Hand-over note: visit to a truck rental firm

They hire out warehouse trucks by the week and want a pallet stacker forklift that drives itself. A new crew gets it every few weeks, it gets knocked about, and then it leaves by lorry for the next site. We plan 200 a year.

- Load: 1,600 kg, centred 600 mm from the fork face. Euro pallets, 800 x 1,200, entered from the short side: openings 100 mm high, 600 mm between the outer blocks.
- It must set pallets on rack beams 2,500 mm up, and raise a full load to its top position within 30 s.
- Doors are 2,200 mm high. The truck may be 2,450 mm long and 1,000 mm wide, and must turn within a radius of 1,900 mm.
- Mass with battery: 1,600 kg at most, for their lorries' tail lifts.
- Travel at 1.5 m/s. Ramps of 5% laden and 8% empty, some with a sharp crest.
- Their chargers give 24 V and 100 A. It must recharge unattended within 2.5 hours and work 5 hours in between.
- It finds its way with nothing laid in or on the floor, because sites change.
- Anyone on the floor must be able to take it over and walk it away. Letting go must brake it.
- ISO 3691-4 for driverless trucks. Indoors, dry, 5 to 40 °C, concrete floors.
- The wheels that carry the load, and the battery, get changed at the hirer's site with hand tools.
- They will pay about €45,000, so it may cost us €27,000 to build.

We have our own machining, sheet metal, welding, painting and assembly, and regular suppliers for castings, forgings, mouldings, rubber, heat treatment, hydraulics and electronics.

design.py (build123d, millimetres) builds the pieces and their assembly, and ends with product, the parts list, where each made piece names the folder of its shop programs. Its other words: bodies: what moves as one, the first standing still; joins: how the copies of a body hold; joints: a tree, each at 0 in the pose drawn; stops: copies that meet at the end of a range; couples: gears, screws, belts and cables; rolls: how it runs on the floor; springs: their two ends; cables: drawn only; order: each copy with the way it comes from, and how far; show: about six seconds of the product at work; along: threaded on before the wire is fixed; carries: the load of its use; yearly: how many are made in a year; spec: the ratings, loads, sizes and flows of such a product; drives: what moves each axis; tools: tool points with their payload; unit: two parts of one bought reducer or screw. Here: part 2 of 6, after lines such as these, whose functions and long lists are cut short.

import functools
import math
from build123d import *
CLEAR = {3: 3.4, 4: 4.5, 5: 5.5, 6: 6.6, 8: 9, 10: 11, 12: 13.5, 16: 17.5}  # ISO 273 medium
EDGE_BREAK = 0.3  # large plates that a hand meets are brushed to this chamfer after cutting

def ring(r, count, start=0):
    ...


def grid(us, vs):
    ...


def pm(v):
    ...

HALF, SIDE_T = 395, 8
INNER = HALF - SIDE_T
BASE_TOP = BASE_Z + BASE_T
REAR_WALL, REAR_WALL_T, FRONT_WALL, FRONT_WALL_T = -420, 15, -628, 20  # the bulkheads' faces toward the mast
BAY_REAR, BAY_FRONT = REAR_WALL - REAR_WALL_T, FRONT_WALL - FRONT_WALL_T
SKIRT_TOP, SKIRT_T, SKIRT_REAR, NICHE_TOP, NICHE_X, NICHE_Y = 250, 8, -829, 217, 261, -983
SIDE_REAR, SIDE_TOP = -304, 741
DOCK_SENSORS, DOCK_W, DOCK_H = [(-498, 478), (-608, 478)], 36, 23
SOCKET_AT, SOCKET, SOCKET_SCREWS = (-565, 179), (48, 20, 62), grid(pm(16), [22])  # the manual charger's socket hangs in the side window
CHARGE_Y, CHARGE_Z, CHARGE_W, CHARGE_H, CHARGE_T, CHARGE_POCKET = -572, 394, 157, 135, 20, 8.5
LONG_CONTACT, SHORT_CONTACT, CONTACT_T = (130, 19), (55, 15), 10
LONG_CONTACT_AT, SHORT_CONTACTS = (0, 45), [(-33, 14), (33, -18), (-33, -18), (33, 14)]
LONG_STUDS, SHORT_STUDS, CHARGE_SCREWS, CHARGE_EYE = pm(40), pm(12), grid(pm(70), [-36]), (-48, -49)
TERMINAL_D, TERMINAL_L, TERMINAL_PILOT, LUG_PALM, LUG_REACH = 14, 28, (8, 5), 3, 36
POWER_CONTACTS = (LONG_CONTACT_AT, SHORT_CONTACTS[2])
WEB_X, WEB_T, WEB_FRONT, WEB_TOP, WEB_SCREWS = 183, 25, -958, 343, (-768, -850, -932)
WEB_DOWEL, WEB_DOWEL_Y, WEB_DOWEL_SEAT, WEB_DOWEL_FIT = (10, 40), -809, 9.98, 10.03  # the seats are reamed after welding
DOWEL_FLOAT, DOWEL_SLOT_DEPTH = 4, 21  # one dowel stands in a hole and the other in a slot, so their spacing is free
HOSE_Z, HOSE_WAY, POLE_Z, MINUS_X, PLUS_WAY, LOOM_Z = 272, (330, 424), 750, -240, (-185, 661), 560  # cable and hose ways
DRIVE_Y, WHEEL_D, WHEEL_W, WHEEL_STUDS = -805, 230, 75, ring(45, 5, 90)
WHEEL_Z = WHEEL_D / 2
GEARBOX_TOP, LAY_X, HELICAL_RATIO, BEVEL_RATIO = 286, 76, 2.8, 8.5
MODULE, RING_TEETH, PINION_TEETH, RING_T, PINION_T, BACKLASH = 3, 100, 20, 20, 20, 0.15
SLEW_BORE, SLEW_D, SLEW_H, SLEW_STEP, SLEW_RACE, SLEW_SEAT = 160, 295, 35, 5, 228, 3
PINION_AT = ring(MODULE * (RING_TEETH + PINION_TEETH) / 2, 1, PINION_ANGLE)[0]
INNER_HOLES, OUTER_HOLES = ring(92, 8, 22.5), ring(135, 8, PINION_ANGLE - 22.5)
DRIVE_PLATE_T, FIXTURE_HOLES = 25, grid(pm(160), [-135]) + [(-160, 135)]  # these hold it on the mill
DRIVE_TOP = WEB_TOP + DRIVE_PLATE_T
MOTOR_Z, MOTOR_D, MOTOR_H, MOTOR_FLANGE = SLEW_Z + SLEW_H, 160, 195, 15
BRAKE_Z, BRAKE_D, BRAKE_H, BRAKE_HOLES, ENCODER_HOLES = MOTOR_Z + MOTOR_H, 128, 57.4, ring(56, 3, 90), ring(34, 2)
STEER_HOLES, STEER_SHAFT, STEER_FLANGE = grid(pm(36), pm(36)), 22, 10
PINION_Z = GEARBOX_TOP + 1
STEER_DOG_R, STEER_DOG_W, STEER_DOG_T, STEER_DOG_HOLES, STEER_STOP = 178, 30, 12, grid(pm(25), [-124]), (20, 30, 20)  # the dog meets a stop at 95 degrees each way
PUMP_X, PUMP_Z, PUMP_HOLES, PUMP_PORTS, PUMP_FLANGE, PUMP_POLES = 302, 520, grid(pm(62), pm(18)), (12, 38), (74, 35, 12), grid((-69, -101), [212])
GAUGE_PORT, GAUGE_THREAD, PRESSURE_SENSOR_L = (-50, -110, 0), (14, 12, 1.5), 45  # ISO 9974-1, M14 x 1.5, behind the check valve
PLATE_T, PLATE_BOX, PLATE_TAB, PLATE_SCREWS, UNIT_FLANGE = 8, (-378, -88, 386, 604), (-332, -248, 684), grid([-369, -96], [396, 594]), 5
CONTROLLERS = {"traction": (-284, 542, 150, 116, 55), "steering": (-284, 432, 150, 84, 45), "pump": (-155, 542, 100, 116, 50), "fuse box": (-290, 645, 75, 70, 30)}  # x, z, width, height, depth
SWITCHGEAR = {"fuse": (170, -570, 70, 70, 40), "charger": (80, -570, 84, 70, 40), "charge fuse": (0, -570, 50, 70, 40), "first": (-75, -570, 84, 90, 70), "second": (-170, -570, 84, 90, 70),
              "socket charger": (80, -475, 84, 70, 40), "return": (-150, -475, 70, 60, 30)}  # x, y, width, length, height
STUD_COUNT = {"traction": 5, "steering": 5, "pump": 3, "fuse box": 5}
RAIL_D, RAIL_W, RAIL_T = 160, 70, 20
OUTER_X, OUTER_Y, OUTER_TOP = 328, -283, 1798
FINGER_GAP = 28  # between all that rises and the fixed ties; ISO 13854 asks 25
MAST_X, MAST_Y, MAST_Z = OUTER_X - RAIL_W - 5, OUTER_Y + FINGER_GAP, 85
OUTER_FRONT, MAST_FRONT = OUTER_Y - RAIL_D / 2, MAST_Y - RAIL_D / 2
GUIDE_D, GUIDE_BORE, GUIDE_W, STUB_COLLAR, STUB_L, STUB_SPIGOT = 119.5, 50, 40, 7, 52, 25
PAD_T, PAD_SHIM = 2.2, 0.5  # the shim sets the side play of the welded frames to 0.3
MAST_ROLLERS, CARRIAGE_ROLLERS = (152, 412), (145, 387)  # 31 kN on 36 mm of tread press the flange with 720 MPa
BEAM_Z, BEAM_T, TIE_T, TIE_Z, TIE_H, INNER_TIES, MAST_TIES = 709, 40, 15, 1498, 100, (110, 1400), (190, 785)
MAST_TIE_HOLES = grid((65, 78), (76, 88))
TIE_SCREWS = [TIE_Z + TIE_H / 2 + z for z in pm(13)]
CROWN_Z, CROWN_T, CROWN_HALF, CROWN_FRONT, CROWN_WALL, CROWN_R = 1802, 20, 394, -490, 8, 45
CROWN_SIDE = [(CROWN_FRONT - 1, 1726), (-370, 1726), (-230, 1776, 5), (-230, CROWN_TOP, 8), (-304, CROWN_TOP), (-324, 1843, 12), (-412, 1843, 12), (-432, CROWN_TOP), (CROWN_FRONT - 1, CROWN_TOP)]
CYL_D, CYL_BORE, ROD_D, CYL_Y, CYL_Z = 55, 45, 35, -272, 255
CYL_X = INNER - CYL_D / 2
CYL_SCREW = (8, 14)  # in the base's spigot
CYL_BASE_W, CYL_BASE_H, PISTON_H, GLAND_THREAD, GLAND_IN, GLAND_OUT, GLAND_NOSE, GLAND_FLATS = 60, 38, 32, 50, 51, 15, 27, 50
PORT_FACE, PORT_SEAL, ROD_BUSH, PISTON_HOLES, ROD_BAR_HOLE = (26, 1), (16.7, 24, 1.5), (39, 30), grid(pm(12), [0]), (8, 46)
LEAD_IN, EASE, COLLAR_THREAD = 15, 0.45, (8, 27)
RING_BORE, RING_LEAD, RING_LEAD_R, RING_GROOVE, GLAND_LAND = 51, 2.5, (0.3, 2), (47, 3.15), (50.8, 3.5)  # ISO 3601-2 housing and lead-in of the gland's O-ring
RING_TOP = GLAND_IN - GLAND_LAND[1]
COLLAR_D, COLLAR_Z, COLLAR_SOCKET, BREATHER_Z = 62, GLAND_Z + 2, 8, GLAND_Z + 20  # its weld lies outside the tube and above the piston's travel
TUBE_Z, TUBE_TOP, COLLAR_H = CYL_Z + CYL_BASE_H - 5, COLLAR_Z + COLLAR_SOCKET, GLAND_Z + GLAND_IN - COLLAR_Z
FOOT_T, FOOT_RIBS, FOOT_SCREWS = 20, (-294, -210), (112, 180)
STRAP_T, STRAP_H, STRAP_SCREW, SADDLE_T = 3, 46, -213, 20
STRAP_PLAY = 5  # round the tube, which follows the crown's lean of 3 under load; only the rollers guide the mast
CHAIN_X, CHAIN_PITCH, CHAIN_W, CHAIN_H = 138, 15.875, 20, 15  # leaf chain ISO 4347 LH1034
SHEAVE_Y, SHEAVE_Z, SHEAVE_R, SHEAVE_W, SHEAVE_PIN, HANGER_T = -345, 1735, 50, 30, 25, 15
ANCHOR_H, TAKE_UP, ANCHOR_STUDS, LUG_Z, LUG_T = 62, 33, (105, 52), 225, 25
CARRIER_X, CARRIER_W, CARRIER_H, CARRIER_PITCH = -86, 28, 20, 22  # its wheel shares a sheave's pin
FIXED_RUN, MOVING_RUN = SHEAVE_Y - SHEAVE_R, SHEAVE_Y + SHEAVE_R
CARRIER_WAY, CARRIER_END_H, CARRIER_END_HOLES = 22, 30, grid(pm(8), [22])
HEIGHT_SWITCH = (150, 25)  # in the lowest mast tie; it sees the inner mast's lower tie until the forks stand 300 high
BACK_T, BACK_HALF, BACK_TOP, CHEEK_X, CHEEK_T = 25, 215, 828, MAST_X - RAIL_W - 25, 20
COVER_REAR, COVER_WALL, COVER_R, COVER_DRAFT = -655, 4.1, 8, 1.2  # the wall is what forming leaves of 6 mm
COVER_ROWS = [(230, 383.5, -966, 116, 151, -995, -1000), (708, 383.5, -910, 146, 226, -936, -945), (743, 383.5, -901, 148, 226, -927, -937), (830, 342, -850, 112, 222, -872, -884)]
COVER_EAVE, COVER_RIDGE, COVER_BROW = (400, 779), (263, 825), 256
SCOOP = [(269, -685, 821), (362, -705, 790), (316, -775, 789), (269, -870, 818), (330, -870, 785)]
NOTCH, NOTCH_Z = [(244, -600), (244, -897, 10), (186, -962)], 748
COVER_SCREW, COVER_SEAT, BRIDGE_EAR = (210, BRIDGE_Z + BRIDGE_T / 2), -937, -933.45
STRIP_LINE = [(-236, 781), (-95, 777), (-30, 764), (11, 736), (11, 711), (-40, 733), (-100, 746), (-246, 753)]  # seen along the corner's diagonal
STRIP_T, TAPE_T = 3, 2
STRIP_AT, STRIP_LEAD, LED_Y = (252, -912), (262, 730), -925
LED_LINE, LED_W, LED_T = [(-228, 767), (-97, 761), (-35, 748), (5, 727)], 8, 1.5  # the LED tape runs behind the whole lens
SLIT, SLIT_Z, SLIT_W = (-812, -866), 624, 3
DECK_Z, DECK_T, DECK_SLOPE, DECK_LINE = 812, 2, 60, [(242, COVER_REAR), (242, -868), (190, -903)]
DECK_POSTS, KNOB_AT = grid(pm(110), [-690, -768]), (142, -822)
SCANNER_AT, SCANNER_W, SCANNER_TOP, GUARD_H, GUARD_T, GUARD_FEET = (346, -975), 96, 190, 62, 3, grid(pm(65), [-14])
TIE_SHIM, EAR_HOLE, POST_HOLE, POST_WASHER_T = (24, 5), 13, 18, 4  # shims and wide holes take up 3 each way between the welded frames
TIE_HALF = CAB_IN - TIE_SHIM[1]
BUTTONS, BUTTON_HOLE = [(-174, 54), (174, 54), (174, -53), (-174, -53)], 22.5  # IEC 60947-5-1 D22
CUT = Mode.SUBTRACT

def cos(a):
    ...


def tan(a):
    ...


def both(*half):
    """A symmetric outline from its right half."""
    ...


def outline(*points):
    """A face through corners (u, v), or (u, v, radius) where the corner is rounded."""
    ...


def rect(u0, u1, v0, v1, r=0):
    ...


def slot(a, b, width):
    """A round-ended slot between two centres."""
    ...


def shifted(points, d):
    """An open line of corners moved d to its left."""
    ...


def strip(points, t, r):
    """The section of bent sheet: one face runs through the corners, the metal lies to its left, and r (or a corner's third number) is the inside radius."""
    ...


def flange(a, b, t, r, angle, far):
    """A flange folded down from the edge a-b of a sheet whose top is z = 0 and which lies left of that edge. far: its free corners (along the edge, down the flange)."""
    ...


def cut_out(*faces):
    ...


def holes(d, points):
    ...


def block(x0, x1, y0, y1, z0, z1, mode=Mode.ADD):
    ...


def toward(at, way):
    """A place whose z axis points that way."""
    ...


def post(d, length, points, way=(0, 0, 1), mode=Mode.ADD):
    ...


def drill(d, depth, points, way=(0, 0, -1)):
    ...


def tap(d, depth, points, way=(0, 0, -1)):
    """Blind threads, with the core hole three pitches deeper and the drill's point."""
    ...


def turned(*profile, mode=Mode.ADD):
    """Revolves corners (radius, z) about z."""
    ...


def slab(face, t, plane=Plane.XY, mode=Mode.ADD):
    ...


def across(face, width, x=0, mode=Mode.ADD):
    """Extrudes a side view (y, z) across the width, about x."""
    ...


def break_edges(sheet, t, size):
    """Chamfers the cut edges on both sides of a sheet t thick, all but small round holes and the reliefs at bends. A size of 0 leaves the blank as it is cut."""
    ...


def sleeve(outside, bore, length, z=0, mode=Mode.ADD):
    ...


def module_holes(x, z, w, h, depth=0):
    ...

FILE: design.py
def contact_places():
    return [(LONG_CONTACT_AT, LONG_CONTACT, LONG_STUDS)] + [(at, SHORT_CONTACT, SHORT_STUDS) for at in SHORT_CONTACTS]


def make_charging_plate():
    """Its x runs toward the drive end."""
    with BuildPart() as plate:
        slab(rect(*pm(CHARGE_W / 2), *pm(CHARGE_H / 2), 4), CHARGE_T)
        for (x, y), (w, h), studs in contact_places():
            slab(rect(-x - w / 2 - 0.25, -x + w / 2 + 0.25, y - h / 2 - 0.25, y + h / 2 + 0.25, 3.5), CHARGE_POCKET, Plane.XY.offset(CHARGE_T - CHARGE_POCKET), CUT)
            drill(CLEAR[5], CHARGE_T, [(s - x, y, CHARGE_T) for s in studs])
        drill(TERMINAL_D + 1, CHARGE_T, [(-x, y, CHARGE_T) for x, y in POWER_CONTACTS])
        drill(CLEAR[5], CHARGE_T, [(x, y, CHARGE_T) for x, y in CHARGE_SCREWS])
        drill(10, 6, [(x, y, CHARGE_T) for x, y in CHARGE_SCREWS])
        drill(12, CHARGE_T, [(-CHARGE_EYE[0], CHARGE_EYE[1], CHARGE_T)])
    return plate.part


def contact(size, studs, power=False):
    with BuildPart() as bar:
        slab(rect(*pm(size[0] / 2), *pm(size[1] / 2), 4), CONTACT_T)
        tap(5, 5.8, [(x, 0, 0) for x in studs], (0, 0, 1))
        if power:  # the terminal's seat
            r, depth = TERMINAL_PILOT[0] / 2, TERMINAL_PILOT[1] + 0.5
            turned((0, 0), (r, 0), (r, depth), (0, depth + r / tan(59)), mode=CUT)
    return bar.part


def make_long_contact():
    return contact(LONG_CONTACT, LONG_STUDS, True)


def make_return_contact():
    return contact(SHORT_CONTACT, SHORT_STUDS, True)


def make_short_contact():
    return contact(SHORT_CONTACT, SHORT_STUDS)


def make_pilot_contact():
    return contact(SHORT_CONTACT, SHORT_STUDS)


def make_contact_terminal():
    """Silver-soldered to a contact's back, it passes free through the plastic, and the lug is screwed to its end."""
    with BuildPart() as terminal:
        r, pilot, length = TERMINAL_D / 2, TERMINAL_PILOT[0] / 2 - 0.05, TERMINAL_PILOT[1]
        turned((0, -length), (pilot - 0.5, -length), (pilot, 0.5 - length), (pilot, 0), (r, 0), (r, TERMINAL_L - 0.3), (r - 0.3, TERMINAL_L), (0, TERMINAL_L))
        tap(8, 15, [(0, 0, TERMINAL_L)])
    return terminal.part


def make_cable_lug():
    with BuildPart() as lug:  # DIN 46235, 8 - 35
        slab(rect(*pm(8.5), -10, 16, 4), LUG_PALM)
        post(12.5, LUG_REACH - 14, [(0, 14, 6.25)], (0, 1, 0))
        drill(8.4, LUG_PALM, [(0, 0, LUG_PALM)])
    return lug.part


def make_terminal_washer():
    with BuildPart() as washer:
        sleeve(18, 8.4, 2)  # DIN 6796, pressed flat
    return washer.part


def barrel_sensor(nose):
    with BuildPart() as sensor:
        turned((0, -24), (6, -24), (6, 0), (8, 0), (8, nose, 1), (0, nose))
    return sensor.part


def make_docking_eye():
    return barrel_sensor(2)


def make_height_switch():
    return barrel_sensor(FINGER_GAP - 3)


def make_dock_sensor():
    with BuildPart() as sensor:
        slab(rect(*pm(DOCK_W / 2), -DOCK_H / 2, DOCK_H / 2, 2), 3)
        slab(rect(*pm(DOCK_W / 2), 0, 30, 2), 1.5)
        block(*pm(DOCK_W / 2 - 3.3), *pm(DOCK_H / 2 - 3.3), -16, 0)
        block(*pm(7), *pm(5), 1, 3, CUT)  # its window
        drill(CLEAR[4], 3, [(x, 24, 3) for x in pm(12)])
    return sensor.part


def make_service_socket():
    """Its flange lies against the inside of the side plate, on z = 0."""
    with BuildPart() as socket:
        w, h, depth = SOCKET
        slab(rect(*pm(w / 2), *pm(h / 2), 2), depth, Plane.XY.offset(4 - depth))
        slab(rect(*pm(w / 2), 0, 30, 2), 8, Plane.XY.offset(-8))
        slab(outline((2 - w / 2, 2 - h / 2), (w / 2 - 2, 2 - h / 2), (w / 2 - 2, h / 2 - 7), (w / 2 - 7, h / 2 - 2), (2 - w / 2, h / 2 - 2)), 20, Plane.XY.offset(-16), CUT)  # keyed mouth
        drill(4, 8, [(x, y, 0) for x, y in SOCKET_SCREWS])
    return socket.part


def make_scanner_guard():
    with BuildPart() as guard:
        w = SCANNER_W / 2 + GUARD_T
        slab(strip([(-w, 30), (-w, -w), (w, -w), (w, 30)], GUARD_T, GUARD_T), GUARD_H)
        slab(outline(*both((18, 22, 6), (18, 44), (28, 44), (28, GUARD_H + 1))), 10, Plane.XZ.offset(w - 5), CUT)  # for the display
        for s in pm(1):
            drill(CLEAR[5], GUARD_T, [(s * w, y, 42) for y in (-28, 12)], (-s, 0, 0))
    return guard.part


def make_scanner_foot():
    with BuildPart() as foot:
        with BuildSketch():
            add(rect(-12, 12, -16, 16, 2))
            holes(CLEAR[6], [(2, 0)])
        extrude(amount=5)
    return foot.part


def make_scanner():
    with BuildPart() as body:
        w, top = SCANNER_W / 2, SCANNER_TOP - BASE_TOP
        slab(rect(*pm(w), *pm(w), 8), 58, Plane.XY.offset(4))
        turned((0, 62), (w, 62), (w, 68), (38, 70), (44, top), (0, top))
        for s in pm(1):
            drill(5, 9, [(s * w, y, 42) for y in (-28, 12)], (-s, 0, 0))
    return body.part


def make_scanner_cap():
    with BuildPart() as cap:
        turned((0, 0), (53, 0), (53, 23, 2), (0, 23))
    return cap.part


def make_scanner_display():
    with BuildPart() as display:
        slab(rect(*pm(16), 24, 46, 4), 2, Plane.XZ.offset(SCANNER_W / 2))
        drill(5, 0.6, [(x, -SCANNER_W / 2 - 2, z) for x in (-9, 0, 9) for z in (30, 40)], (0, 1, 0))
    return display.part


# ---------------------------------------------------------------- red cover and deck
def above(a, b, c, inset):
    """All that lies over the plane through three points, lowered by inset."""
    a, b, c = Vector(a), Vector(b), Vector(c)
    n = (b - a).cross(c - a).normalized()
    n = n if n.Z > 0 else -n
    return Plane(a - n * inset, z_dir=n) * Solid.make_box(2400, 2400, 600, Plane((-1200, -1200, 0)))


@functools.cache
def cover_loft(inset, rear):
    sections, rows = [], COVER_ROWS
    for z, half, corner, r, x, y, middle in rows:
        leans = [[math.atan(abs(b[i] - a[i]) / (b[0] - a[0])) for a, b in zip(rows, rows[1:]) if z in (a[0], b[0])] for i in (1, 5)]
        drop = inset * sum(math.sin((a[0] + a[-1]) / 2) for a in leans) / 2  # the creases lie lower inside
        side, front = (sum(inset / math.cos(a) - drop * math.tan(a) for a in some) / len(some) for some in leans)
        face = outline(*both((half - side + rear * tan(COVER_DRAFT), COVER_REAR + rear), (half - side + (corner - COVER_REAR) * tan(COVER_DRAFT), corner + front, r - inset), (x, y + front)))
        edges = [e for e in face.edges() if abs(e.center().X) > 1 or e.center().Y > COVER_REAR]
        sections.append(Pos(0, 0, z - drop) * Wire([*edges, Edge.make_three_point_arc((-x, y + front), (0, middle + front), (x, y + front))]))
    return Solid.make_loft(sections, ruled=True)


def creases(solid, least):
    """The edges at which its skin turns by more than that angle."""
    faces = {}
    for face in solid.faces():
        for edge in face.edges():
            faces.setdefault(edge, []).append(face)
    return [edge for edge, (a, b) in faces.items() if a.normal_at(edge @ 0.5).get_angle(b.normal_at(edge @ 0.5)) > least]


@functools.cache
def cover_body(inset, rear=60):
    """The cover's skin, or a surface that far inside it: sloping shoulders with a scoop each, and a hollow for the deck."""
    fall, mirrored = Vector(0, -1, -tan(COVER_DRAFT)), lambda s: s.mirror(Plane.YZ)
    ridge, eave, brow = (Vector(x, COVER_REAR, z) for x, z in (COVER_RIDGE, COVER_EAVE, (COVER_BROW, COVER_RIDGE[1])))
    floor = brow - Vector(20, 0, 20)
    slope, bank = above(ridge, eave, ridge + fall, inset), above(brow, floor, brow + fall, inset)
    hollow = (bank & mirrored(bank)) & above(floor, floor + Vector(1, 0, 0), floor + fall, inset)
    a, b, c, d, e = SCOOP
    scoop = (above(a, b, c, inset) & above(a, c, d, inset)) & above(b, c, e, inset)
    body = cover_loft(inset, rear)
    for tool in (above(ridge, brow, ridge + fall, inset), slope, mirrored(slope), scoop, mirrored(scoop), hollow):
        body = body.cut(tool)
    on_shoulder = lambda p: p.Z > NOTCH_Z + 20 and p.Y < COVER_REAR + 10 and abs(p.X) > COVER_BROW - 17
    return body.fillet(COVER_R - inset, [edge for edge in creases(body, 40) if on_shoulder(edge @ 0.5)])


@functools.cache
def make_red_cover():
    with BuildPart() as cover:
        add(cover_body(0, 20))
        add(cover_body(COVER_WALL), mode=CUT)
        block(*pm(500), COVER_REAR, -1100, SKIRT_TOP + 0.8, 900, Mode.INTERSECT)
        slab(outline(*both(*NOTCH)), 100, Plane.XY.offset(NOTCH_Z), CUT)
        seats = [(x, COVER_SEAT, COVER_SCREW[1]) for x in pm(COVER_SCREW[0])]
        drill(12, 10, seats, (0, -1, 0))
        drill(CLEAR[5], 10, seats, (0, 1, 0))
        drill(6, 20, [(x, LED_Y - 6, STRIP_LEAD[1]) for x in pm(STRIP_LEAD[0])], (0, 1, 0))  # for the LED tapes' leads
        across(slot(*[(y, SLIT_Z) for y in SLIT], SLIT_W), 60, -HALF + 30, CUT)
    return cover.part


def strip_layer(face, start, end, draft=0):
    """What lies within an outline on the cover's corner, between two heights over its skin."""
    view = Plane((*STRIP_AT, 0), x_dir=(1, 1, 0), z_dir=(1, -1, 0)).offset(-80)  # the strip leaves its mould along the corner's diagonal
    extrude(view * face, 140, dir=view.z_dir, taper=draft)
    add(cover_loft(-end, 20), mode=Mode.INTERSECT)
    add(cover_loft(-start, 60), mode=CUT)


def lens_face():
    return outline(*[(-u, z, 4) for u, z in STRIP_LINE])


def led_face():
    line = [(-u, z) for u, z in LED_LINE]
    return outline(*shifted(line, LED_W / 2), *shifted(line, -LED_W / 2)[::-1])


def grown(face, by):
    return Face(face.outer_wire().offset_2d(by))


@functools.cache
def make_light_strip():
    """Opal, so that it spreads the LED tape's light over its height."""
    with BuildPart() as lens:
        strip_layer(lens_face(), TAPE_T, TAPE_T + STRIP_T, 0.7)
    return lens.part


@functools.cache
def make_strip_tape():
    """A frame round the LED tape"""
    with BuildPart() as tape:
        strip_layer(Face(grown(lens_face(), -2).outer_wire(), [grown(led_face(), 0.8).outer_wire()]), 0, TAPE_T)
    return tape.part


def make_near_strip_tape():
    with BuildPart() as tape:
        add(make_strip_tape().mirror(Plane.YZ))
    return tape.part


@functools.cache
def make_strip_led():
    with BuildPart() as led:
        strip_layer(led_face(), 0, LED_T)
    return led.part


def make_near_strip_led():
    with BuildPart() as led:
        add(make_strip_led().mirror(Plane.YZ))
    return led.part


def make_near_light_strip():
    with BuildPart() as lens:
        add(make_light_strip().mirror(Plane.YZ))
    return lens.part


def make_deck(edge=EDGE_BREAK):
    with BuildPart() as deck:
        r, lean = DECK_T, cos(DECK_SLOPE)
        back = (r + DECK_T) * tan(DECK_SLOPE / 2)
        rear, outer, inner = DECK_LINE
        _, b, a, _ = shifted([(0, inner[1]), inner, outer, (2 * outer[0] - inner[0], 2 * outer[1] - inner[1])], back)[::-1]
        b = tuple(Vector(b) + (Vector(b) - Vector(a)) * (outer[0] - b[0]) / (b[0] - a[0]))[:2]
        with BuildSketch(Plane.XY.offset(-DECK_T)):
            add(outline(*both(rear, b, a)))
            holes(60, [(0, DRIVE_Y)])
            holes(BUTTON_HOLE, [KNOB_AT])
            holes(CLEAR[6], DECK_POSTS)
        extrude(amount=DECK_T)
        spread, width = lean * tan(17), (Vector(b) - Vector(a)).length
        add(flange((-a[0] + 0.5, a[1]), (a[0] - 0.5, a[1]), DECK_T, r, DECK_SLOPE, [(-69 * spread, 69), (2 * a[0] - 1 + 69 * spread, 69)]))
        start, end = (Vector(a) + (Vector(b) - Vector(a)).normalized() * s for s in (0.5, width - 3))
        facet = flange(start, end, DECK_T, r, DECK_SLOPE, [(-69 * spread, 69), (width - 19, 42)])
        add([facet, facet.mirror(Plane.YZ)])
        break_edges(deck, DECK_T, edge)
    return deck.part


def make_disconnect_switch():
    with BuildPart() as switch:
        slab(rect(*pm(26), *pm(30), 5), 72, Plane.XY.offset(-72 - DECK_T))
        post(22, 12 + DECK_T, [(0, 0, -DECK_T)])
        drill(10, 12, [(0, 0, 12)])
        post(10, 14, [(x, 30, POLE_Z - DECK_Z) for x in pm(16)], (0, 1, 0))
    return switch.part


def make_disconnect_knob():
    with BuildPart() as knob:
        turned((0, 2), (5, 2), (5, 16), (12, 16), (14, 42), (21, 44), (24, 58, 2), (24, 63, 2), (0, 63))
        drill(8, 40, [(x, y, 58) for x, y in ring(24, 10)])  # flutes
    return knob.part


# ---------------------------------------------------------------- drive unit, steering, hydraulics and controllers
def gear_face(teeth):
    """Involute teeth of 20 degrees, the first on +x."""
    pitch = MODULE * teeth / 2
    base, root, tip = pitch * cos(20), pitch - 1.25 * MODULE, pitch + MODULE
    involute = lambda r: math.tan(math.acos(base / r)) - math.acos(base / r)
    half = lambda r: math.degrees((math.pi * MODULE / 2 - BACKLASH) / (2 * pitch) + involute(pitch) - involute(max(r, base)))
    start = max(base, root)
    edges = []
    for k in range(teeth):
        at = lambda r, s, n=0: Vector(*ring(r, 1, 360 * (k + n) / teeth + s * half(r))[0])
        for s in pm(1):
            edges.append(Edge.make_three_point_arc(at(start, s), at((start + tip) / 2, s), at(tip, s)))
            if start > root:
                edges.append(Edge.make_line(at(root, s), at(start, s)))
        edges += [Edge.make_line(at(tip, -1), at(tip, 1)), Edge.make_line(at(root, 1), at(root, -1, 1))]
    return Face(Wire(edges))


def make_ring_gear():
    with BuildPart() as gear:
        with BuildSketch():
            add(gear_face(RING_TEETH))
            holes(SLEW_BORE, [(0, 0)])
            holes(CLEAR[10], INNER_HOLES)
            holes(8, STEER_DOG_HOLES)
        extrude(amount=RING_T, dir=(0, 0, 1))
    return gear.part


def make_steering_dog():
    with BuildPart() as dog:
        with BuildSketch():
            add(outline(*both((38, -111, 3), (38, -137, 3), (STEER_DOG_W / 2, -145, 6), (STEER_DOG_W / 2, -STEER_DOG_R, 3))))
            holes(CLEAR[8], STEER_DOG_HOLES)
        extrude(amount=STEER_DOG_T)
    return dog.part


def make_steering_pinion():
    with BuildPart() as gear:
        with BuildSketch():
            add(gear_face(PINION_TEETH))
            holes(STEER_SHAFT, [(0, 0)])
            cut_out(rect(0, STEER_SHAFT / 2 + 2.8, -3, 3))  # keyway DIN 6885, 6 x 6
        extrude(amount=PINION_T, dir=(0, 0, 1))
    return gear.part


def make_pinion_washer():
    with BuildPart() as washer:
        sleeve(30, CLEAR[8], 3)
    return washer.part


def make_steering_gearmotor():
    """Stands on the drive plate at z = 0, shaft down."""
    with BuildPart() as case:
        slab(rect(*pm(46), *pm(46), 8), STEER_FLANGE)
        turned((0, -56), (29, -56), (29.95, -55), (29.95, 0), (40, 0), (40, 95), (38, 95), (38, 205, 3), (29, 205), (29, 235, 3), (0, 235))
        drill(CLEAR[8], STEER_FLANGE, [(x, y, STEER_FLANGE) for x, y in STEER_HOLES])
        turned((0, -56), (14.05, -56), (14.05, -20.1), (20.1, -20.1), (20.1, 0.1), (0, 0.1), mode=CUT)
        block(-12, 12, -50, -30, 170, 200)  # plug
    return case.part


def make_steering_shaft():
    with BuildPart() as shaft:
        end, r = PINION_Z - DRIVE_TOP + 0.5, STEER_SHAFT / 2 - 0.01
        turned((0, end), (r - 0.5, end), (r, end + 0.5), (r, end + PINION_T - 0.5), (14, end + PINION_T - 0.5), (14, -20), (20, -20), (20, 0), (0, 0))
        block(0, r + 2.5, *pm(2.99), end + 2, end + PINION_T - 2)  # its key
        drill(8, 19, [(0, 0, end)], (0, 0, 1))
    return shaft.part


def make_slewing_inner_ring():
    with BuildPart() as race:
        a, r = SLEW_BORE / 2, SLEW_RACE / 2
        turned((a, 0), (r - 3, 0), (r - 3, 14), (r + 3, 20), (r - 3, 26), (r - 3, SLEW_H), (a, SLEW_H))
        drill(CLEAR[10], SLEW_H, [(x, y, SLEW_H) for x, y in INNER_HOLES])
    return race.part


def make_slewing_outer_ring():
    with BuildPart() as race:
        r, top = SLEW_RACE / 2 + 0.1, SLEW_H + SLEW_STEP
        turned((r - 3, SLEW_STEP), (SLEW_D / 2 - 0.03, SLEW_STEP), (SLEW_D / 2 - 0.03, top - 0.5), (SLEW_D / 2 - 0.5, top), (r - 3, top), (r - 3, 26), (r + 3, 20), (r - 3, 14))
        drill(10, SLEW_H, [(x, y, top) for x, y in OUTER_HOLES])
    return race.part


def dowel_slot():
    """The centres of its ends; it runs out of the drive plate's edge."""
    return [(WEB_X + WEB_T / 2 + x, WEB_DOWEL_Y - DRIVE_Y) for x in (-DOWEL_FLOAT, WEB_T)]


def make_drive_plate():
    with BuildPart() as plate:
        with BuildSketch():
            add(rect(*pm(WEB_X + WEB_T), WEB_FRONT - DRIVE_Y, BAY_FRONT - DRIVE_Y - 4, 8))
            holes(226, [(0, 0)])
            holes(60, [PINION_AT])
            holes(CLEAR[10], OUTER_HOLES)
            holes(8, [(PINION_AT[0] + x, PINION_AT[1] + y) for x, y in STEER_HOLES])
            holes(CLEAR[12], grid(pm(WEB_X + WEB_T / 2), [y - DRIVE_Y for y in WEB_SCREWS]))
            holes(WEB_DOWEL_FIT, [(-WEB_X - WEB_T / 2, WEB_DOWEL_Y - DRIVE_Y)])
            holes(CLEAR[6], FIXTURE_HOLES)
        extrude(amount=DRIVE_PLATE_T)
        drill(SLEW_D, SLEW_SEAT, [(0, 0, 0)], (0, 0, 1))  # centres the slewing bearing; cut in one set-up with the motor's seat
        slab(slot(*dowel_slot(), WEB_DOWEL_FIT), DOWEL_SLOT_DEPTH, mode=CUT)
    return plate.part


def input_pinion(gap=0, mode=Mode.ADD):
    turned((0, 244 - gap), (19.9 + gap, 244 - gap), (19.9 + gap, 262 + gap), (16 + gap, 262 + gap), (16 + gap, GEARBOX_TOP + 26 + gap), (0, GEARBOX_TOP + 26 + gap), mode=mode)


def lay_shaft(gap=0):
    return Solid.revolve(Plane.XZ * outline((0, 166 - gap), (10.5 + gap, 166 - gap), (10.5 + gap, 192), (14 + gap, 192 - gap), (14 + gap, 244 - gap), (55.8 + gap, 244 - gap),
                                            (55.8 + gap, 262 + gap), (0, 262 + gap)), 360, Axis.Z)


def wheel_shaft(gap=0):
    return Solid.revolve(Plane.XZ * outline((0, 8), (29.95, 8), (29.95, 22), (62, 22), (62, 42), (25 + gap, 42), (25 + gap, 54 - gap), (76 + gap, 54 - gap), (76 + gap, 64.5 + gap),
                                            (22 + gap, 64.5 + gap), (22 + gap, 112 + gap), (0, 112 + gap)), 360, Axis.Z)


def make_gearbox_case():
    with BuildPart() as case:
        top = GEARBOX_TOP + 28
        slab(outline(*ring(112, 1, 38), (150, 40, 35), (150, -40, 35), *ring(112, 1, -38)), GEARBOX_TOP - 236, Plane.XY.offset(236))
        turned((0, 236), (106, 236), (106, GEARBOX_TOP), (SLEW_BORE / 2 - 0.03, GEARBOX_TOP), (SLEW_BORE / 2 - 0.03, top - 1), (SLEW_BORE / 2 - 1, top), (0, top))
        across(outline((-88, WHEEL_Z - 88, 87), (88, WHEEL_Z - 88, 87), (88, 237), (-88, 237)), 50, 69)
        post(120, 30, [(94, 0, WHEEL_Z)], (1, 0, 0))
        input_pinion(0.1, CUT)
        drill(27, 5, [(0, 0, top)])
        add([Pos(LAY_X, 0, 0) * lay_shaft(0.1), toward((0, 0, WHEEL_Z), (1, 0, 0)) * wheel_shaft(0.1)], mode=CUT)
        drill(10, 22, [(x, y, GEARBOX_TOP) for x, y in INNER_HOLES])
    return case.part


def make_input_pinion():
    with BuildPart() as pinion:
        input_pinion()
        drill(20, 34, [(0, 0, GEARBOX_TOP + 26)])
        block(*pm(3), 0, 12.8, GEARBOX_TOP - 6, GEARBOX_TOP + 26, CUT)  # keyway DIN 6885, 6 x 6
    return pinion.part


def make_lay_shaft():
    with BuildPart() as shaft:
        add(lay_shaft())
    return shaft.part


def make_wheel_shaft():
    with BuildPart() as shaft:
        add(wheel_shaft())
        drill(12, 20, [(x, y, 22) for x, y in WHEEL_STUDS], (0, 0, 1))
    return shaft.part


def make_drive_wheel():
    with BuildPart() as wheel:
        r, w = WHEEL_D / 2, WHEEL_W / 2
        turned((30, 8), (80, 8), (84, -w), (r, -w, 6), (r, w, 6), (84, w), (80, 22), (30, 22))
        drill(CLEAR[12], 14, [(x, y, 22) for x, y in WHEEL_STUDS])
    return wheel.part


def make_traction_stator():
    with BuildPart() as stator:
        r = MOTOR_D / 2
        turned((10.05, -10), (SLEW_BORE / 2 - 1, -10), (SLEW_BORE / 2 - 0.05, -9), (SLEW_BORE / 2 - 0.05, 0), (103, 0), (103, MOTOR_FLANGE), (r - 3, MOTOR_FLANGE), (r - 3, 40), (r, 40), (r, 160),
               (r - 3, 160), (r - 3, MOTOR_H, 4), (10.05, MOTOR_H), (10.05, 165.1), (45.5, 165.1), (45.5, 29.9), (10.05, 29.9))
        block(*pm(24), -r + 6, -r - 24, 100, 155)  # terminal box
        drill(CLEAR[10], MOTOR_FLANGE, [(x, y, MOTOR_FLANGE) for x, y in INNER_HOLES])
        drill(6, 15, [(x, y, MOTOR_H) for x, y in BRAKE_HOLES])
    return stator.part


def make_traction_rotor():
    with BuildPart() as rotor:
        end = GEARBOX_TOP - 6 - MOTOR_Z
        turned((0, end), (9, end), (10, end + 1), (10, 30), (45, 30), (45, 165), (10, 165), (10, MOTOR_H + 32), (5, MOTOR_H + 32), (5, MOTOR_H + BRAKE_H + 14), (0, MOTOR_H + BRAKE_H + 14))
        block(*pm(2.99), 0, 12.5, end + 3, end + 28)  # the pinion's key
        block(*pm(2.99), 0, 12.5, MOTOR_H + 10, MOTOR_H + 28)  # the brake's key
    return rotor.part


def make_brake_body():
    with BuildPart() as body:
        r = BRAKE_D / 2
        turned((17.5, 0), (r, 0), (r, 9), (r - 2, 9), (r - 2, 18), (r, 18), (r, BRAKE_H, 1.5), (17.5, BRAKE_H), (17.5, 18.1), (50.5, 18.1), (50.5, 8.9), (17.5, 8.9))
        drill(6.4, BRAKE_H, [(x, y, BRAKE_H) for x, y in BRAKE_HOLES])
        drill(4, 9, [(x, y, BRAKE_H) for x, y in ENCODER_HOLES])
    return body.part


def make_brake_rotor():
    with BuildPart() as rotor:
        turned((10, 9), (50, 9), (50, 18), (17, 18), (17, 29), (10, 29))
        block(*pm(3), 0, 12.8, 9, 29, CUT)
    return rotor.part


def make_motor_encoder():
    with BuildPart() as encoder:
        slab(slot(*ENCODER_HOLES, 14), 3)
        post(52, 22, [(0, 0, 0)])
        drill(10.4, 16, [(0, 0, 0)], (0, 0, 1))
        drill(CLEAR[4], 3, [(x, y, 3) for x, y in ENCODER_HOLES])
    return encoder.part


def make_power_unit():
    """Its manifold's face lies on y = 0."""
    with BuildPart() as unit:
        w, h, t = PUMP_FLANGE
        block(*pm(50), 0, -150, -h, h)
        slab(rect(*pm(w), *pm(h), 3), t, Plane.XZ)
        slab(outline((-88, -45, 12), (72, -45, 12), (72, -157, 12), (-2, -252, 12), (-88, -252, 12)), 225, Plane.XY.offset(-260))  # tank; a full stroke draws 4.3 l
        post(128, 200, [(0, -85, 35)])  # motor
        post(10, 18, [(-54, y, z) for y, z in PUMP_POLES], (-1, 0, 0))  # its terminals
        post(34, 48, [(-25, -150, 0)], (0, -1, 0))  # lowering valve
        post(22, 26, [(25, -150, 0)], (0, -1, 0))  # relief valve
        post(20, 18, [(x, -28, -35) for x in PUMP_PORTS], (0, 0, -1))  # pressure ports
        drill(CLEAR[10], t, [(x, 0, z) for x, z in PUMP_HOLES], (0, -1, 0))
        drill(GAUGE_THREAD[0], GAUGE_THREAD[1] + 3, [GAUGE_PORT], (1, 0, 0))
    return unit.part


def make_pressure_sensor():
    """It weighs the load; its hexagon seats on z = 0."""
    with BuildPart() as sensor:
        slab(outline(*ring(12.7, 6)), 10)
        post(20, PRESSURE_SENSOR_L, [(0, 0, 0)])
        post(*GAUGE_THREAD[:2], [(0, 0, 0)], (0, 0, -1))
    return sensor.part


def make_controller_plate():
    with BuildPart() as plate:
        with BuildSketch(Plane.XZ):
            add([rect(*PLATE_BOX, 5), rect(*PLATE_TAB[:2], PLATE_BOX[2] + 10, PLATE_TAB[2], 5)])
            holes(CLEAR[6], PLATE_SCREWS)
            holes(5, [p for box in CONTROLLERS.values() for p in module_holes(*box)])
        extrude(amount=PLATE_T)
    return plate.part


def module(box, screw, studs=0, fins=0, stud_at=10, terminals=False):
    """A boxed unit on a base flange, which lies on y = 0; two corners are free for screws."""
    with BuildPart() as unit:
        w, h, depth = box[2:]
        slab(rect(*pm(w / 2), *pm(h / 2), 3), UNIT_FLANGE, Plane.XZ)
        slab(rect(*pm(w / 2 - 1), *pm(h / 2 - 14), 4), depth, Plane.XZ)
        drill(CLEAR[screw], UNIT_FLANGE, [(x, 0, z) for x, z in module_holes(0, 0, w, h)], (0, -1, 0))
        if studs:
            post(9, 10, [((k + 0.5) * w / studs - w / 2, -depth, stud_at) for k in range(studs)], (0, -1, 0))
        for k in range(fins):
            block((k + 0.7) * w / (fins + 1) - w / 2, (k + 1.2) * w / (fins + 1) - w / 2, -depth, 8 - depth, *pm(h / 2), CUT)
        if w > 80:
            block(*pm(20), -depth + 4, -depth - 8, 18 - h / 2, 32 - h / 2)  # keyed signal socket
        if terminals:
            block(*pm(48), -depth + 4, -depth - 8, h / 2 - 39, h / 2 - 25)  # a row of keyed plug-in terminals
    return unit.part


def controller(name):
    return module(CONTROLLERS[name], 5, STUD_COUNT[name])


def make_traction_controller():
    return controller("traction")


def make_steering_controller():
    return controller("steering")


def make_pump_controller():
    return controller("pump")


def switchgear(name):
    return module(SWITCHGEAR[name], 5, 2, stud_at=12)


def make_main_contactor():
    return switchgear("first")


def make_charge_contactor():
    return switchgear("charger")


def make_charge_fuse():
    return switchgear("charge fuse")


def make_return_bar():
    return switchgear("return")


def make_main_fuse():
    return switchgear("fuse")


def make_fuse_box():
    return controller("fuse box")


# ---------------------------------------------------------------- mast
def rail_section():
    """A rolled channel: the web's back lies on x = 0 and the flanges point to -x."""
    return outline((0, -RAIL_D / 2), (0, RAIL_D / 2), (-RAIL_W, RAIL_D / 2), (-RAIL_W, RAIL_D / 2 - RAIL_T), (-RAIL_T, RAIL_D / 2 - RAIL_T),
                   (-RAIL_T, RAIL_T - RAIL_D / 2), (-RAIL_W, RAIL_T - RAIL_D / 2), (-RAIL_W, -RAIL_D / 2))


def make_outer_rail():
    with BuildPart() as channel:
        slab(rail_section(), OUTER_TOP - BASE_TOP)
        tap(6, 12, [(0, y, TIE_Z + TIE_H / 2 - BASE_TOP) for y in pm(STRAP_SCREW - OUTER_Y)], (-1, 0, 0))
    return channel.part

def inner_rail(side):
    with BuildPart() as channel:
        slab(rail_section(), CROWN_Z - MAST_Z)
        drill(STUB_SPIGOT, RAIL_T, [(0, side * (OUTER_Y - MAST_Y), z - MAST_Z) for z in MAST_ROLLERS], (-1, 0, 0))
    return channel.part


def make_inner_rail():
    return inner_rail(1)


def make_near_inner_rail():
    return inner_rail(-1)


def make_anchor_beam(edge=EDGE_BREAK):
    with BuildPart() as beam:
        with BuildSketch():
            add(outline(*both((HALF, REAR_WALL, 1), (HALF, SIDE_REAR, 1), (OUTER_X + 1, SIDE_REAR, 1), (OUTER_X + 1, OUTER_FRONT))))
            holes(CLEAR[16], grid(pm(CHAIN_X), [FIXED_RUN]))
            holes(CARRIER_WAY, [(CARRIER_X, FIXED_RUN)])
        extrude(amount=BEAM_T)
        break_edges(beam, BEAM_T, edge)
        tap(6, 12, [(CARRIER_X + x, FIXED_RUN, BEAM_T) for x in pm(CARRIER_W)])
    return beam.part


def make_upper_tie():
    with BuildPart() as tie:
        slab(rect(*pm(TIE_HALF), 0, TIE_H), TIE_T, Plane.XZ)
        for s in pm(1):
            tap(6, 17, [(s * TIE_HALF, -TIE_T / 2, z - TIE_Z) for z in TIE_SCREWS], (-s, 0, 0))
    return tie.part


def make_tie_shim():
    """One lies on each side of a cabinet's ear. They are cut 2 to 8 thick, and picked in pairs that make 10."""
    with BuildPart() as shim:
        with BuildSketch():
            RectangleRounded(TIE_SHIM[0], STRAP_H, 2)
            holes(CLEAR[6], grid([0], [z - sum(TIE_SCREWS) / 2 for z in TIE_SCREWS]))
        extrude(amount=TIE_SHIM[1])
    return shim.part


def make_inner_tie():
    """Butt-welded between the flanges of the inner rails, and flush with them."""
    with BuildPart() as tie:
        slab(rect(*pm(MAST_X - RAIL_W), 0, 120), TIE_T, Plane.XZ)
    return tie.part


def make_mast_tie():
    with BuildPart() as tie:
        slab(rect(*pm(OUTER_X - 8), 0, TIE_H), TIE_T, Plane.XZ)
        drill(12, TIE_T, [(HEIGHT_SWITCH[0], 0, HEIGHT_SWITCH[1])], (0, -1, 0))
        drill(4, TIE_T, [(x, 0, z) for x, z in MAST_TIE_HOLES], (0, -1, 0))
    return tie.part


def make_cylinder_foot():
    with BuildPart() as foot:
        with BuildSketch():
            add(rect(OUTER_X - CYL_X, INNER - CYL_X, SIDE_REAR - CYL_Y, OUTER_Y + RAIL_D / 2 - CYL_Y))
            holes(20.5, [(0, 0)])
        extrude(amount=FOOT_T)
    return foot.part


def make_foot_rib():
    with BuildPart() as rib:
        slab(rect(OUTER_X, HALF - 4, BASE_TOP, CYL_Z - FOOT_T), 12, Plane.XZ.offset(-6))
        tap(5, 10, [(HALF - 4, 0, z) for z in FOOT_SCREWS], (-1, 0, 0))
    return rib.part


def make_foot_cover():
    with BuildPart() as cover:
        with BuildSketch(Plane.YZ):
            middle = sum(FOOT_RIBS) / 2
            add(rect(middle - 50, middle + 50, BASE_TOP + 2, 201, 3))
            cut_out(slot((middle, BASE_TOP), (middle, 152), 40))
            holes(CLEAR[5], grid(FOOT_RIBS, FOOT_SCREWS))
        extrude(amount=2, both=True)
    return cover.part


def make_crown_plate(edge=EDGE_BREAK):
    with BuildPart() as plate:
        half, rear = CROWN_HALF - CROWN_WALL, MAST_Y + RAIL_D / 2
        with BuildSketch():
            add(outline(*both((half, CROWN_FRONT + CROWN_WALL, CROWN_R), (half, -232, 5), (MAST_X + 40, -232, 10), (MAST_X + 8, rear + 6, 5), (CHEEK_X + CHEEK_T - 4, rear + 6, 5), (CHEEK_X - 40, -250, 20))))
            holes(CLEAR[16], grid(pm(CYL_X), [CYL_Y]))
        extrude(amount=CROWN_T)
        break_edges(plate, CROWN_T, edge)
    return plate.part


def make_crown_strap(edge=EDGE_BREAK):
    with BuildPart() as strap:
        slab(strip(both((CROWN_HALF, -200), (CROWN_HALF, CROWN_FRONT))[::-1], CROWN_WALL, CROWN_R), 200, Plane.XY.offset(1700))
        across(outline(*CROWN_SIDE), 1000, mode=Mode.INTERSECT)
        break_edges(strap, CROWN_WALL, edge)
    return strap.part


def make_sheave_hanger():
    with BuildPart() as hanger:
        with BuildSketch(Plane.YZ):
            add(outline((-34, CROWN_Z - SHEAVE_Z), (-34, -34, 33), (34, -34, 33), (34, CROWN_Z - SHEAVE_Z)))
            holes(SHEAVE_PIN, [(0, 0)])
        extrude(amount=HANGER_T / 2, both=True)
    return hanger.part


def make_sheave():
    """Its tread is induction hardened over the chain's width, clear of the flanges' corners, and its bore is ground afterwards"""
    with BuildPart() as sheave:
        tread, w, bore = SHEAVE_R - CHAIN_H / 2, SHEAVE_W / 2, SHEAVE_PIN / 2 + 1.5
        turned((bore + 0.5, -w), (tread + 6, -w), (tread + 6, 4 - w), (tread, 4 - w), (tread, w - 4), (tread + 6, w - 4), (tread + 6, w), (bore + 0.5, w), (bore, w - 0.5), (bore, 0.5 - w))
    return sheave.part


def make_sheave_bush():
    with BuildPart() as bush:
        sleeve(SHEAVE_PIN + 3, SHEAVE_PIN, SHEAVE_W, -SHEAVE_W / 2)
    return bush.part


def headed_pin(d, head, grip, groove, width, seat):
    """Its head stands on z = 0; the circlip's groove follows the grip. It runs 0.06 free, but for the seat under the head, which is pressed in 0.05 tight."""
    r, end = d / 2 - 0.03, -grip - width - 3
    turned((0, 4), (head / 2 - 0.5, 4), (head / 2, 3.5), (head / 2, 0), (d / 2 + 0.025, 0), (d / 2 + 0.025, 1.5 - seat), (r, 1 - seat), (r, -grip), (groove / 2, -grip), (groove / 2, -grip - width),
           (r, -grip - width), (r, end + 1), (r - 1, end), (0, end))


SHEAVE_GRIP = SHEAVE_W + 1 + 2 * HANGER_T + 0.3


def make_sheave_pin():
    with BuildPart() as axle:
        headed_pin(SHEAVE_PIN, 31, SHEAVE_GRIP, 23.9, 1.3, HANGER_T)
    return axle.part


CARRIER_HUB = CHAIN_X + CARRIER_X + CARRIER_W / 2 + 4 - SHEAVE_W / 2 - HANGER_T - 0.5


def make_long_sheave_pin():
    with BuildPart() as axle:
        headed_pin(SHEAVE_PIN, 31, SHEAVE_GRIP + CARRIER_HUB, 23.9, 1.3, CARRIER_HUB + HANGER_T)
    return axle.part


def make_carrier_wheel():
    with BuildPart() as wheel:
        tread, w, bore, end = SHEAVE_R - CARRIER_H / 2, CARRIER_W / 2 + 1, SHEAVE_PIN / 2 + 0.1, CARRIER_W / 2 + 4.1 - CARRIER_HUB
        turned((bore, end), (22, end), (22, -w - 3), (tread + 7, -w - 3), (tread + 7, -w), (tread, -w), (tread, w), (tread + 7, w), (tread + 7, w + 2.9), (bore, w + 2.9))
    return wheel.part


def circlip(groove, t, back, lug, hole):
    """DIN 471, as it sits on its groove's floor."""
    r, gap = groove / 2, groove / 6
    with BuildPart() as clip:
        with BuildSketch():
            with Locations((0, 0.2 * back)):
                Circle(r + 0.8 * back)
            add(rect(*pm(gap / 2 + 2 * hole), -r - lug, -0.6 * r))
            Circle(r + lug, mode=Mode.INTERSECT)
            holes(groove, [(0, 0)])
            cut_out(rect(*pm(gap / 2), -groove, 0))
            holes(hole, grid(pm(gap / 2 + hole), [-math.sqrt((r + lug - hole) ** 2 - (gap / 2 + hole) ** 2)]))
        extrude(amount=t)
    return clip.part


def make_sheave_circlip():
    return circlip(23.9, 1.2, 3, 4.4, 2)


def make_roller_circlip():
    return circlip(47, 2, 5.1, 6.9, 2.5)


def make_roller_stub():
    with BuildPart() as stub:
        r, seat, spigot = GUIDE_BORE / 2 + 0.005, STUB_COLLAR + GUIDE_W, STUB_SPIGOT / 2 - 0.05
        turned((0, -10), (spigot - 1, -10), (spigot, -9), (spigot, 0), (34, 0), (34, STUB_COLLAR), (r, STUB_COLLAR), (r, seat), (23.5, seat), (23.5, seat + 2.15), (r, seat + 2.15),
               (r, STUB_L - 1), (r - 1, STUB_L), (10, STUB_L), (10, STUB_L - 9), (0, STUB_L - 9))
    return stub.part


def make_side_pad():
    with BuildPart() as pad:
        turned((0, -8), (9.4, -8), (10.03, -7.4), (10.03, 0), (17, 0), (17, PAD_T - 1), (16, PAD_T), (0, PAD_T))
    return pad.part


def make_pad_shim():
    with BuildPart() as shim:
        sleeve(28, 20.1, PAD_SHIM)  # DIN 988
    return shim.part


def make_guide_roller_inner():
    with BuildPart() as race:
        a = GUIDE_BORE / 2
        turned((a, 0), (36, 0), (36, 6), (42, 6), (42, GUIDE_W - 6), (36, GUIDE_W - 6), (36, GUIDE_W), (a, GUIDE_W))
    return race.part


def make_guide_roller():
    with BuildPart() as tyre:
        r = GUIDE_D / 2
        turned((36.1, 0), (r, 0, 2), (r, GUIDE_W, 2), (36.1, GUIDE_W), (36.1, GUIDE_W - 5.95), (42.05, GUIDE_W - 5.95), (42.05, 5.95), (36.1, 5.95))
    return tyre.part


# ---------------------------------------------------------------- lift cylinders, single acting
def make_cylinder_base():
    with BuildPart() as base:
        r, top, w = CYL_BORE / 2 - 0.1, CYL_BASE_H, CYL_BASE_W / 2
        slab(rect(*pm(w), *pm(w)), TUBE_Z - CYL_Z)
        turned((0, -15), (9, -15), (10, -14), (10, 0), (r, 0), (r, top - 1), (r - 1, top), (16, top), (16, top - 2), (0, top - 2))  # the recess lets oil under the piston
        drill(10, top - 12, [(0, 0, top)])
        tap(*CYL_SCREW, [(0, 0, -15)], (0, 0, 1))  # a screw holds it down on its foot
        mouth = (0, -w, HOSE_Z - CYL_Z)
        drill(*PORT_FACE, [mouth], (0, 1, 0))  # spot face for the bonded seal; port ISO 9974-1, M16 x 1.5
        drill(16, 16, [mouth], (0, 1, 0))
        add(toward(mouth, (0, 1, 0)) * Solid.revolve(Plane.XZ * outline((0, 0), (7.25, 0), (7.25, 25), (0, 25 + 7.25 / tan(59))), 360, Axis.Z), mode=CUT)
    return base.part


def make_port_seal():
    with BuildPart() as seal:
        bore, outside, t = PORT_SEAL
        sleeve(outside, bore, t)
    return seal.part


def make_burst_valve():
    with BuildPart() as valve:
        turned((3, -12), (8, -12), (8, 0), (7, 0), (7, 26), (3, 26))
        slab(outline(*ring(12.7, 6)), 12)
        drill(6, 30, [(0, 0, 26)])
    return valve.part


def make_cylinder_tube():
    with BuildPart() as tube:  # cylinder tube, sold honed to H8; its mouth is eased for the seal
        r, bore, top = CYL_D / 2, CYL_BORE / 2, TUBE_TOP - TUBE_Z
        turned((bore, 0), (r, 0), (r, top), (bore + EASE, top), (bore, top - EASE / tan(LEAD_IN)))
    return tube.part


def make_cylinder_collar():
    """Its socket centres it on the tube. The cone at its mouth leads the gland's O-ring in, and the lower one the piston's seal.
    The breather opens above the lower cone, where the seal touches nothing."""
    with BuildPart() as collar:
        r, socket, throat, thread, top = COLLAR_D / 2, CYL_D / 2 + 0.1, CYL_BORE / 2 + 0.2, GLAND_THREAD / 2, COLLAR_H
        core, start, seat = thread - 0.8, top - COLLAR_THREAD[1], RING_BORE / 2
        mouth = [(seat + RING_LEAD * tan(LEAD_IN), top, RING_LEAD_R[0]), (seat, top - RING_LEAD, RING_LEAD_R[1])]
        turned((socket + 0.5, 0), (r - 0.5, 0), (r, 0.5), (r, top - 0.5), (r - 0.5, top), *mouth, (seat, top - COLLAR_THREAD[0]), (thread, top - COLLAR_THREAD[0]), (thread, start), (core, start),
               (core, COLLAR_SOCKET + (core - throat) / tan(LEAD_IN)), (throat, COLLAR_SOCKET), (socket, COLLAR_SOCKET), (socket, 0.5))
        drill(6, 10, [(0, -r, BREATHER_Z - COLLAR_Z)], (0, 1, 0))
    return collar.part


def make_breather():
    with BuildPart() as plug:
        turned((1, -4.5), (3, -4.5), (3, 0), (9, 0), (9, 8, 3), (1, 8))
        slab(outline(*ring(2.9, 6)), 4, Plane.XY.offset(4), CUT)
    return plug.part


def make_cylinder_gland():
    """The rod runs in the bush and clears the steel by 0.25. Air passes round the nose to the breather. The land keeps the O-ring below the collar's lead-in."""
    with BuildPart() as gland:
        r, bore, thread, nose, top, seat = CYL_D / 2, ROD_D / 2 + 0.25, GLAND_THREAD / 2, CYL_BORE / 2 - 0.5, GLAND_IN + GLAND_OUT, ROD_D / 2 + 4
        bush, deep = ROD_BUSH[0] / 2, ROD_BUSH[1] + 1
        floor, low, land = RING_GROOVE[0] / 2, RING_TOP - RING_GROOVE[1], GLAND_LAND[0] / 2
        turned((bush + 0.3, 0), (nose - 0.3, 0), (nose, 0.3), (nose, GLAND_NOSE), (thread, GLAND_NOSE), (thread, low), (floor, low), (floor, RING_TOP), (land, RING_TOP), (land, GLAND_IN),
               (r, GLAND_IN), (r, top - 1), (r - 1, top),
               (seat, top), (seat, top - 5), (bore, top - 5), (bore, top - 11), (seat, top - 11), (seat, top - 17.3), (bore, top - 17.3), (bore, deep), (bush, deep), (bush, 0.8))
        for s in pm(1):  # spanner flats
            block(*pm(r), s * GLAND_FLATS / 2, s * r, top - 11, top, CUT)
    return gland.part


def make_rod_bush():
    with BuildPart() as bush:
        sleeve(ROD_BUSH[0], ROD_D + 0.08, ROD_BUSH[1])
    return bush.part


def make_gland_o_ring():
    with BuildPart() as seal:
        Torus(24.5, 1.2)
    return seal.part


def make_rod_seal():
    with BuildPart() as seal:
        r = ROD_D / 2
        turned((r - 0.2, 0), (r + 1.2, 0), (r + 2, 3), (r + 2.8, 0), (r + 4.2, 0), (r + 3.9, 5.8), (r + 0.1, 5.8))
    return seal.part


def make_rod_wiper():
    with BuildPart() as wiper:
        r = ROD_D / 2
        turned((r + 1, 0), (r + 4, 0), (r + 4, 5), (r + 1.5, 5), (r + 0.6, 7), (r - 0.1, 7))
    return wiper.part


def make_lift_rod():
    with BuildPart() as rod:
        length = CROWN_Z - CYL_Z - CYL_BASE_H - PISTON_H
        r = ROD_D / 2
        turned((0, 0), (r - EASE, 0), (r, EASE / tan(LEAD_IN)), (r, length), (0, length))  # the gland goes on over the cone, before the piston
        drill(ROD_BAR_HOLE[0], ROD_D, [(0, -r, length - ROD_BAR_HOLE[1])], (0, 1, 0))  # for a tommy bar; it never enters the gland
        tap(16, 28, [(0, 0, length)])
        tap(16, 24, [(0, 0, 0)], (0, 0, 1))
    return rod.part


def make_piston():
    with BuildPart() as piston:
        r, groove, top = CYL_BORE / 2 - 0.18, CYL_BORE / 2 - 4, PISTON_H
        turned((0, 0), (r - 1, 0), (r, 1), (r, 4), (groove, 4), (groove, 10.3), (r, 10.3), (r, top - 1), (r - 1, top), (6.5, top), (6.5, top + 4), (8, top + 4), (8, top + 19), (7, top + 20), (0, top + 20))
        for x, y in PISTON_HOLES:  # for a pin spanner
            add(Pos(x, y) * Solid.revolve(Plane.XZ * outline((0, 0), (3, 0), (3, 7), (0, 7 + 3 / tan(59))), 360, Axis.Z), mode=CUT)
    return piston.part


def make_piston_seal():
    with BuildPart() as seal:
        r = CYL_BORE / 2 - 4
        turned((r - 0.2, 0), (r + 1.2, 0), (r + 2, 3), (r + 2.8, 0), (r + 4.2, 0), (r + 3.9, 5.8), (r + 0.1, 5.8))
    return seal.part


def make_cylinder_strap():
    """With the saddle it only keeps the tube from falling while its rod is unbolted."""
    with BuildPart() as strap:
        r = CYL_D / 2 + STRAP_PLAY
        slab(strip([(OUTER_X, STRAP_SCREW + 10), (OUTER_X, CYL_Y + r, STRAP_T), (CYL_X + r, CYL_Y + r, r), (CYL_X + r, OUTER_FRONT - 20)], STRAP_T, STRAP_T), STRAP_H, Plane.XY.offset(-STRAP_H / 2))
        drill(CLEAR[6], STRAP_T, [(CYL_X + r, OUTER_FRONT - TIE_T / 2, z - sum(TIE_SCREWS) / 2) for z in TIE_SCREWS] + [(OUTER_X, STRAP_SCREW, 0)], (1, 0, 0))
    return strap.part


def make_cylinder_saddle():
    with BuildPart() as saddle:
        with BuildSketch():
            add(rect(OUTER_X - CYL_X, TIE_HALF - 2 - CYL_X, OUTER_FRONT - CYL_Y, -22))
            holes(CYL_D + 2 * STRAP_PLAY, [(0, 0)])
        extrude(amount=SADDLE_T / 2, both=True)
    return saddle.part


# ---------------------------------------------------------------- chains and cable carrier
# Each chain and the carrier is a solid from its fixed end up to the lowered sheave. The length that runs over the sheave is drawn among the cables
CHAIN_Z, CHAIN_PIN = BEAM_Z + BEAM_T + TAKE_UP + ANCHOR_H - 12, 6


def make_lift_chain():
    """Its end pin lies at the origin."""
    with BuildPart() as chain:
        length = SHEAVE_Z - CHAIN_Z
        across(outline((-CHAIN_H / 2, -CHAIN_H / 2, 7), (CHAIN_H / 2, -CHAIN_H / 2, 7), (CHAIN_H / 2, length), (-CHAIN_H / 2, length)), CHAIN_W)
        with Locations(*[(x, 0, (k + 0.5) * CHAIN_PITCH) for k in range(1, int(length / CHAIN_PITCH) - 1) for x in (pm(CHAIN_W / 2) if k % 2 else [0])]):
            Box(7, CHAIN_H + 1, CHAIN_PITCH - 4, mode=CUT)  # the laced leaves
        drill(CHAIN_PIN + 0.05, CHAIN_W, [(-CHAIN_W / 2, 0, 0)], (1, 0, 0))
    return chain.part
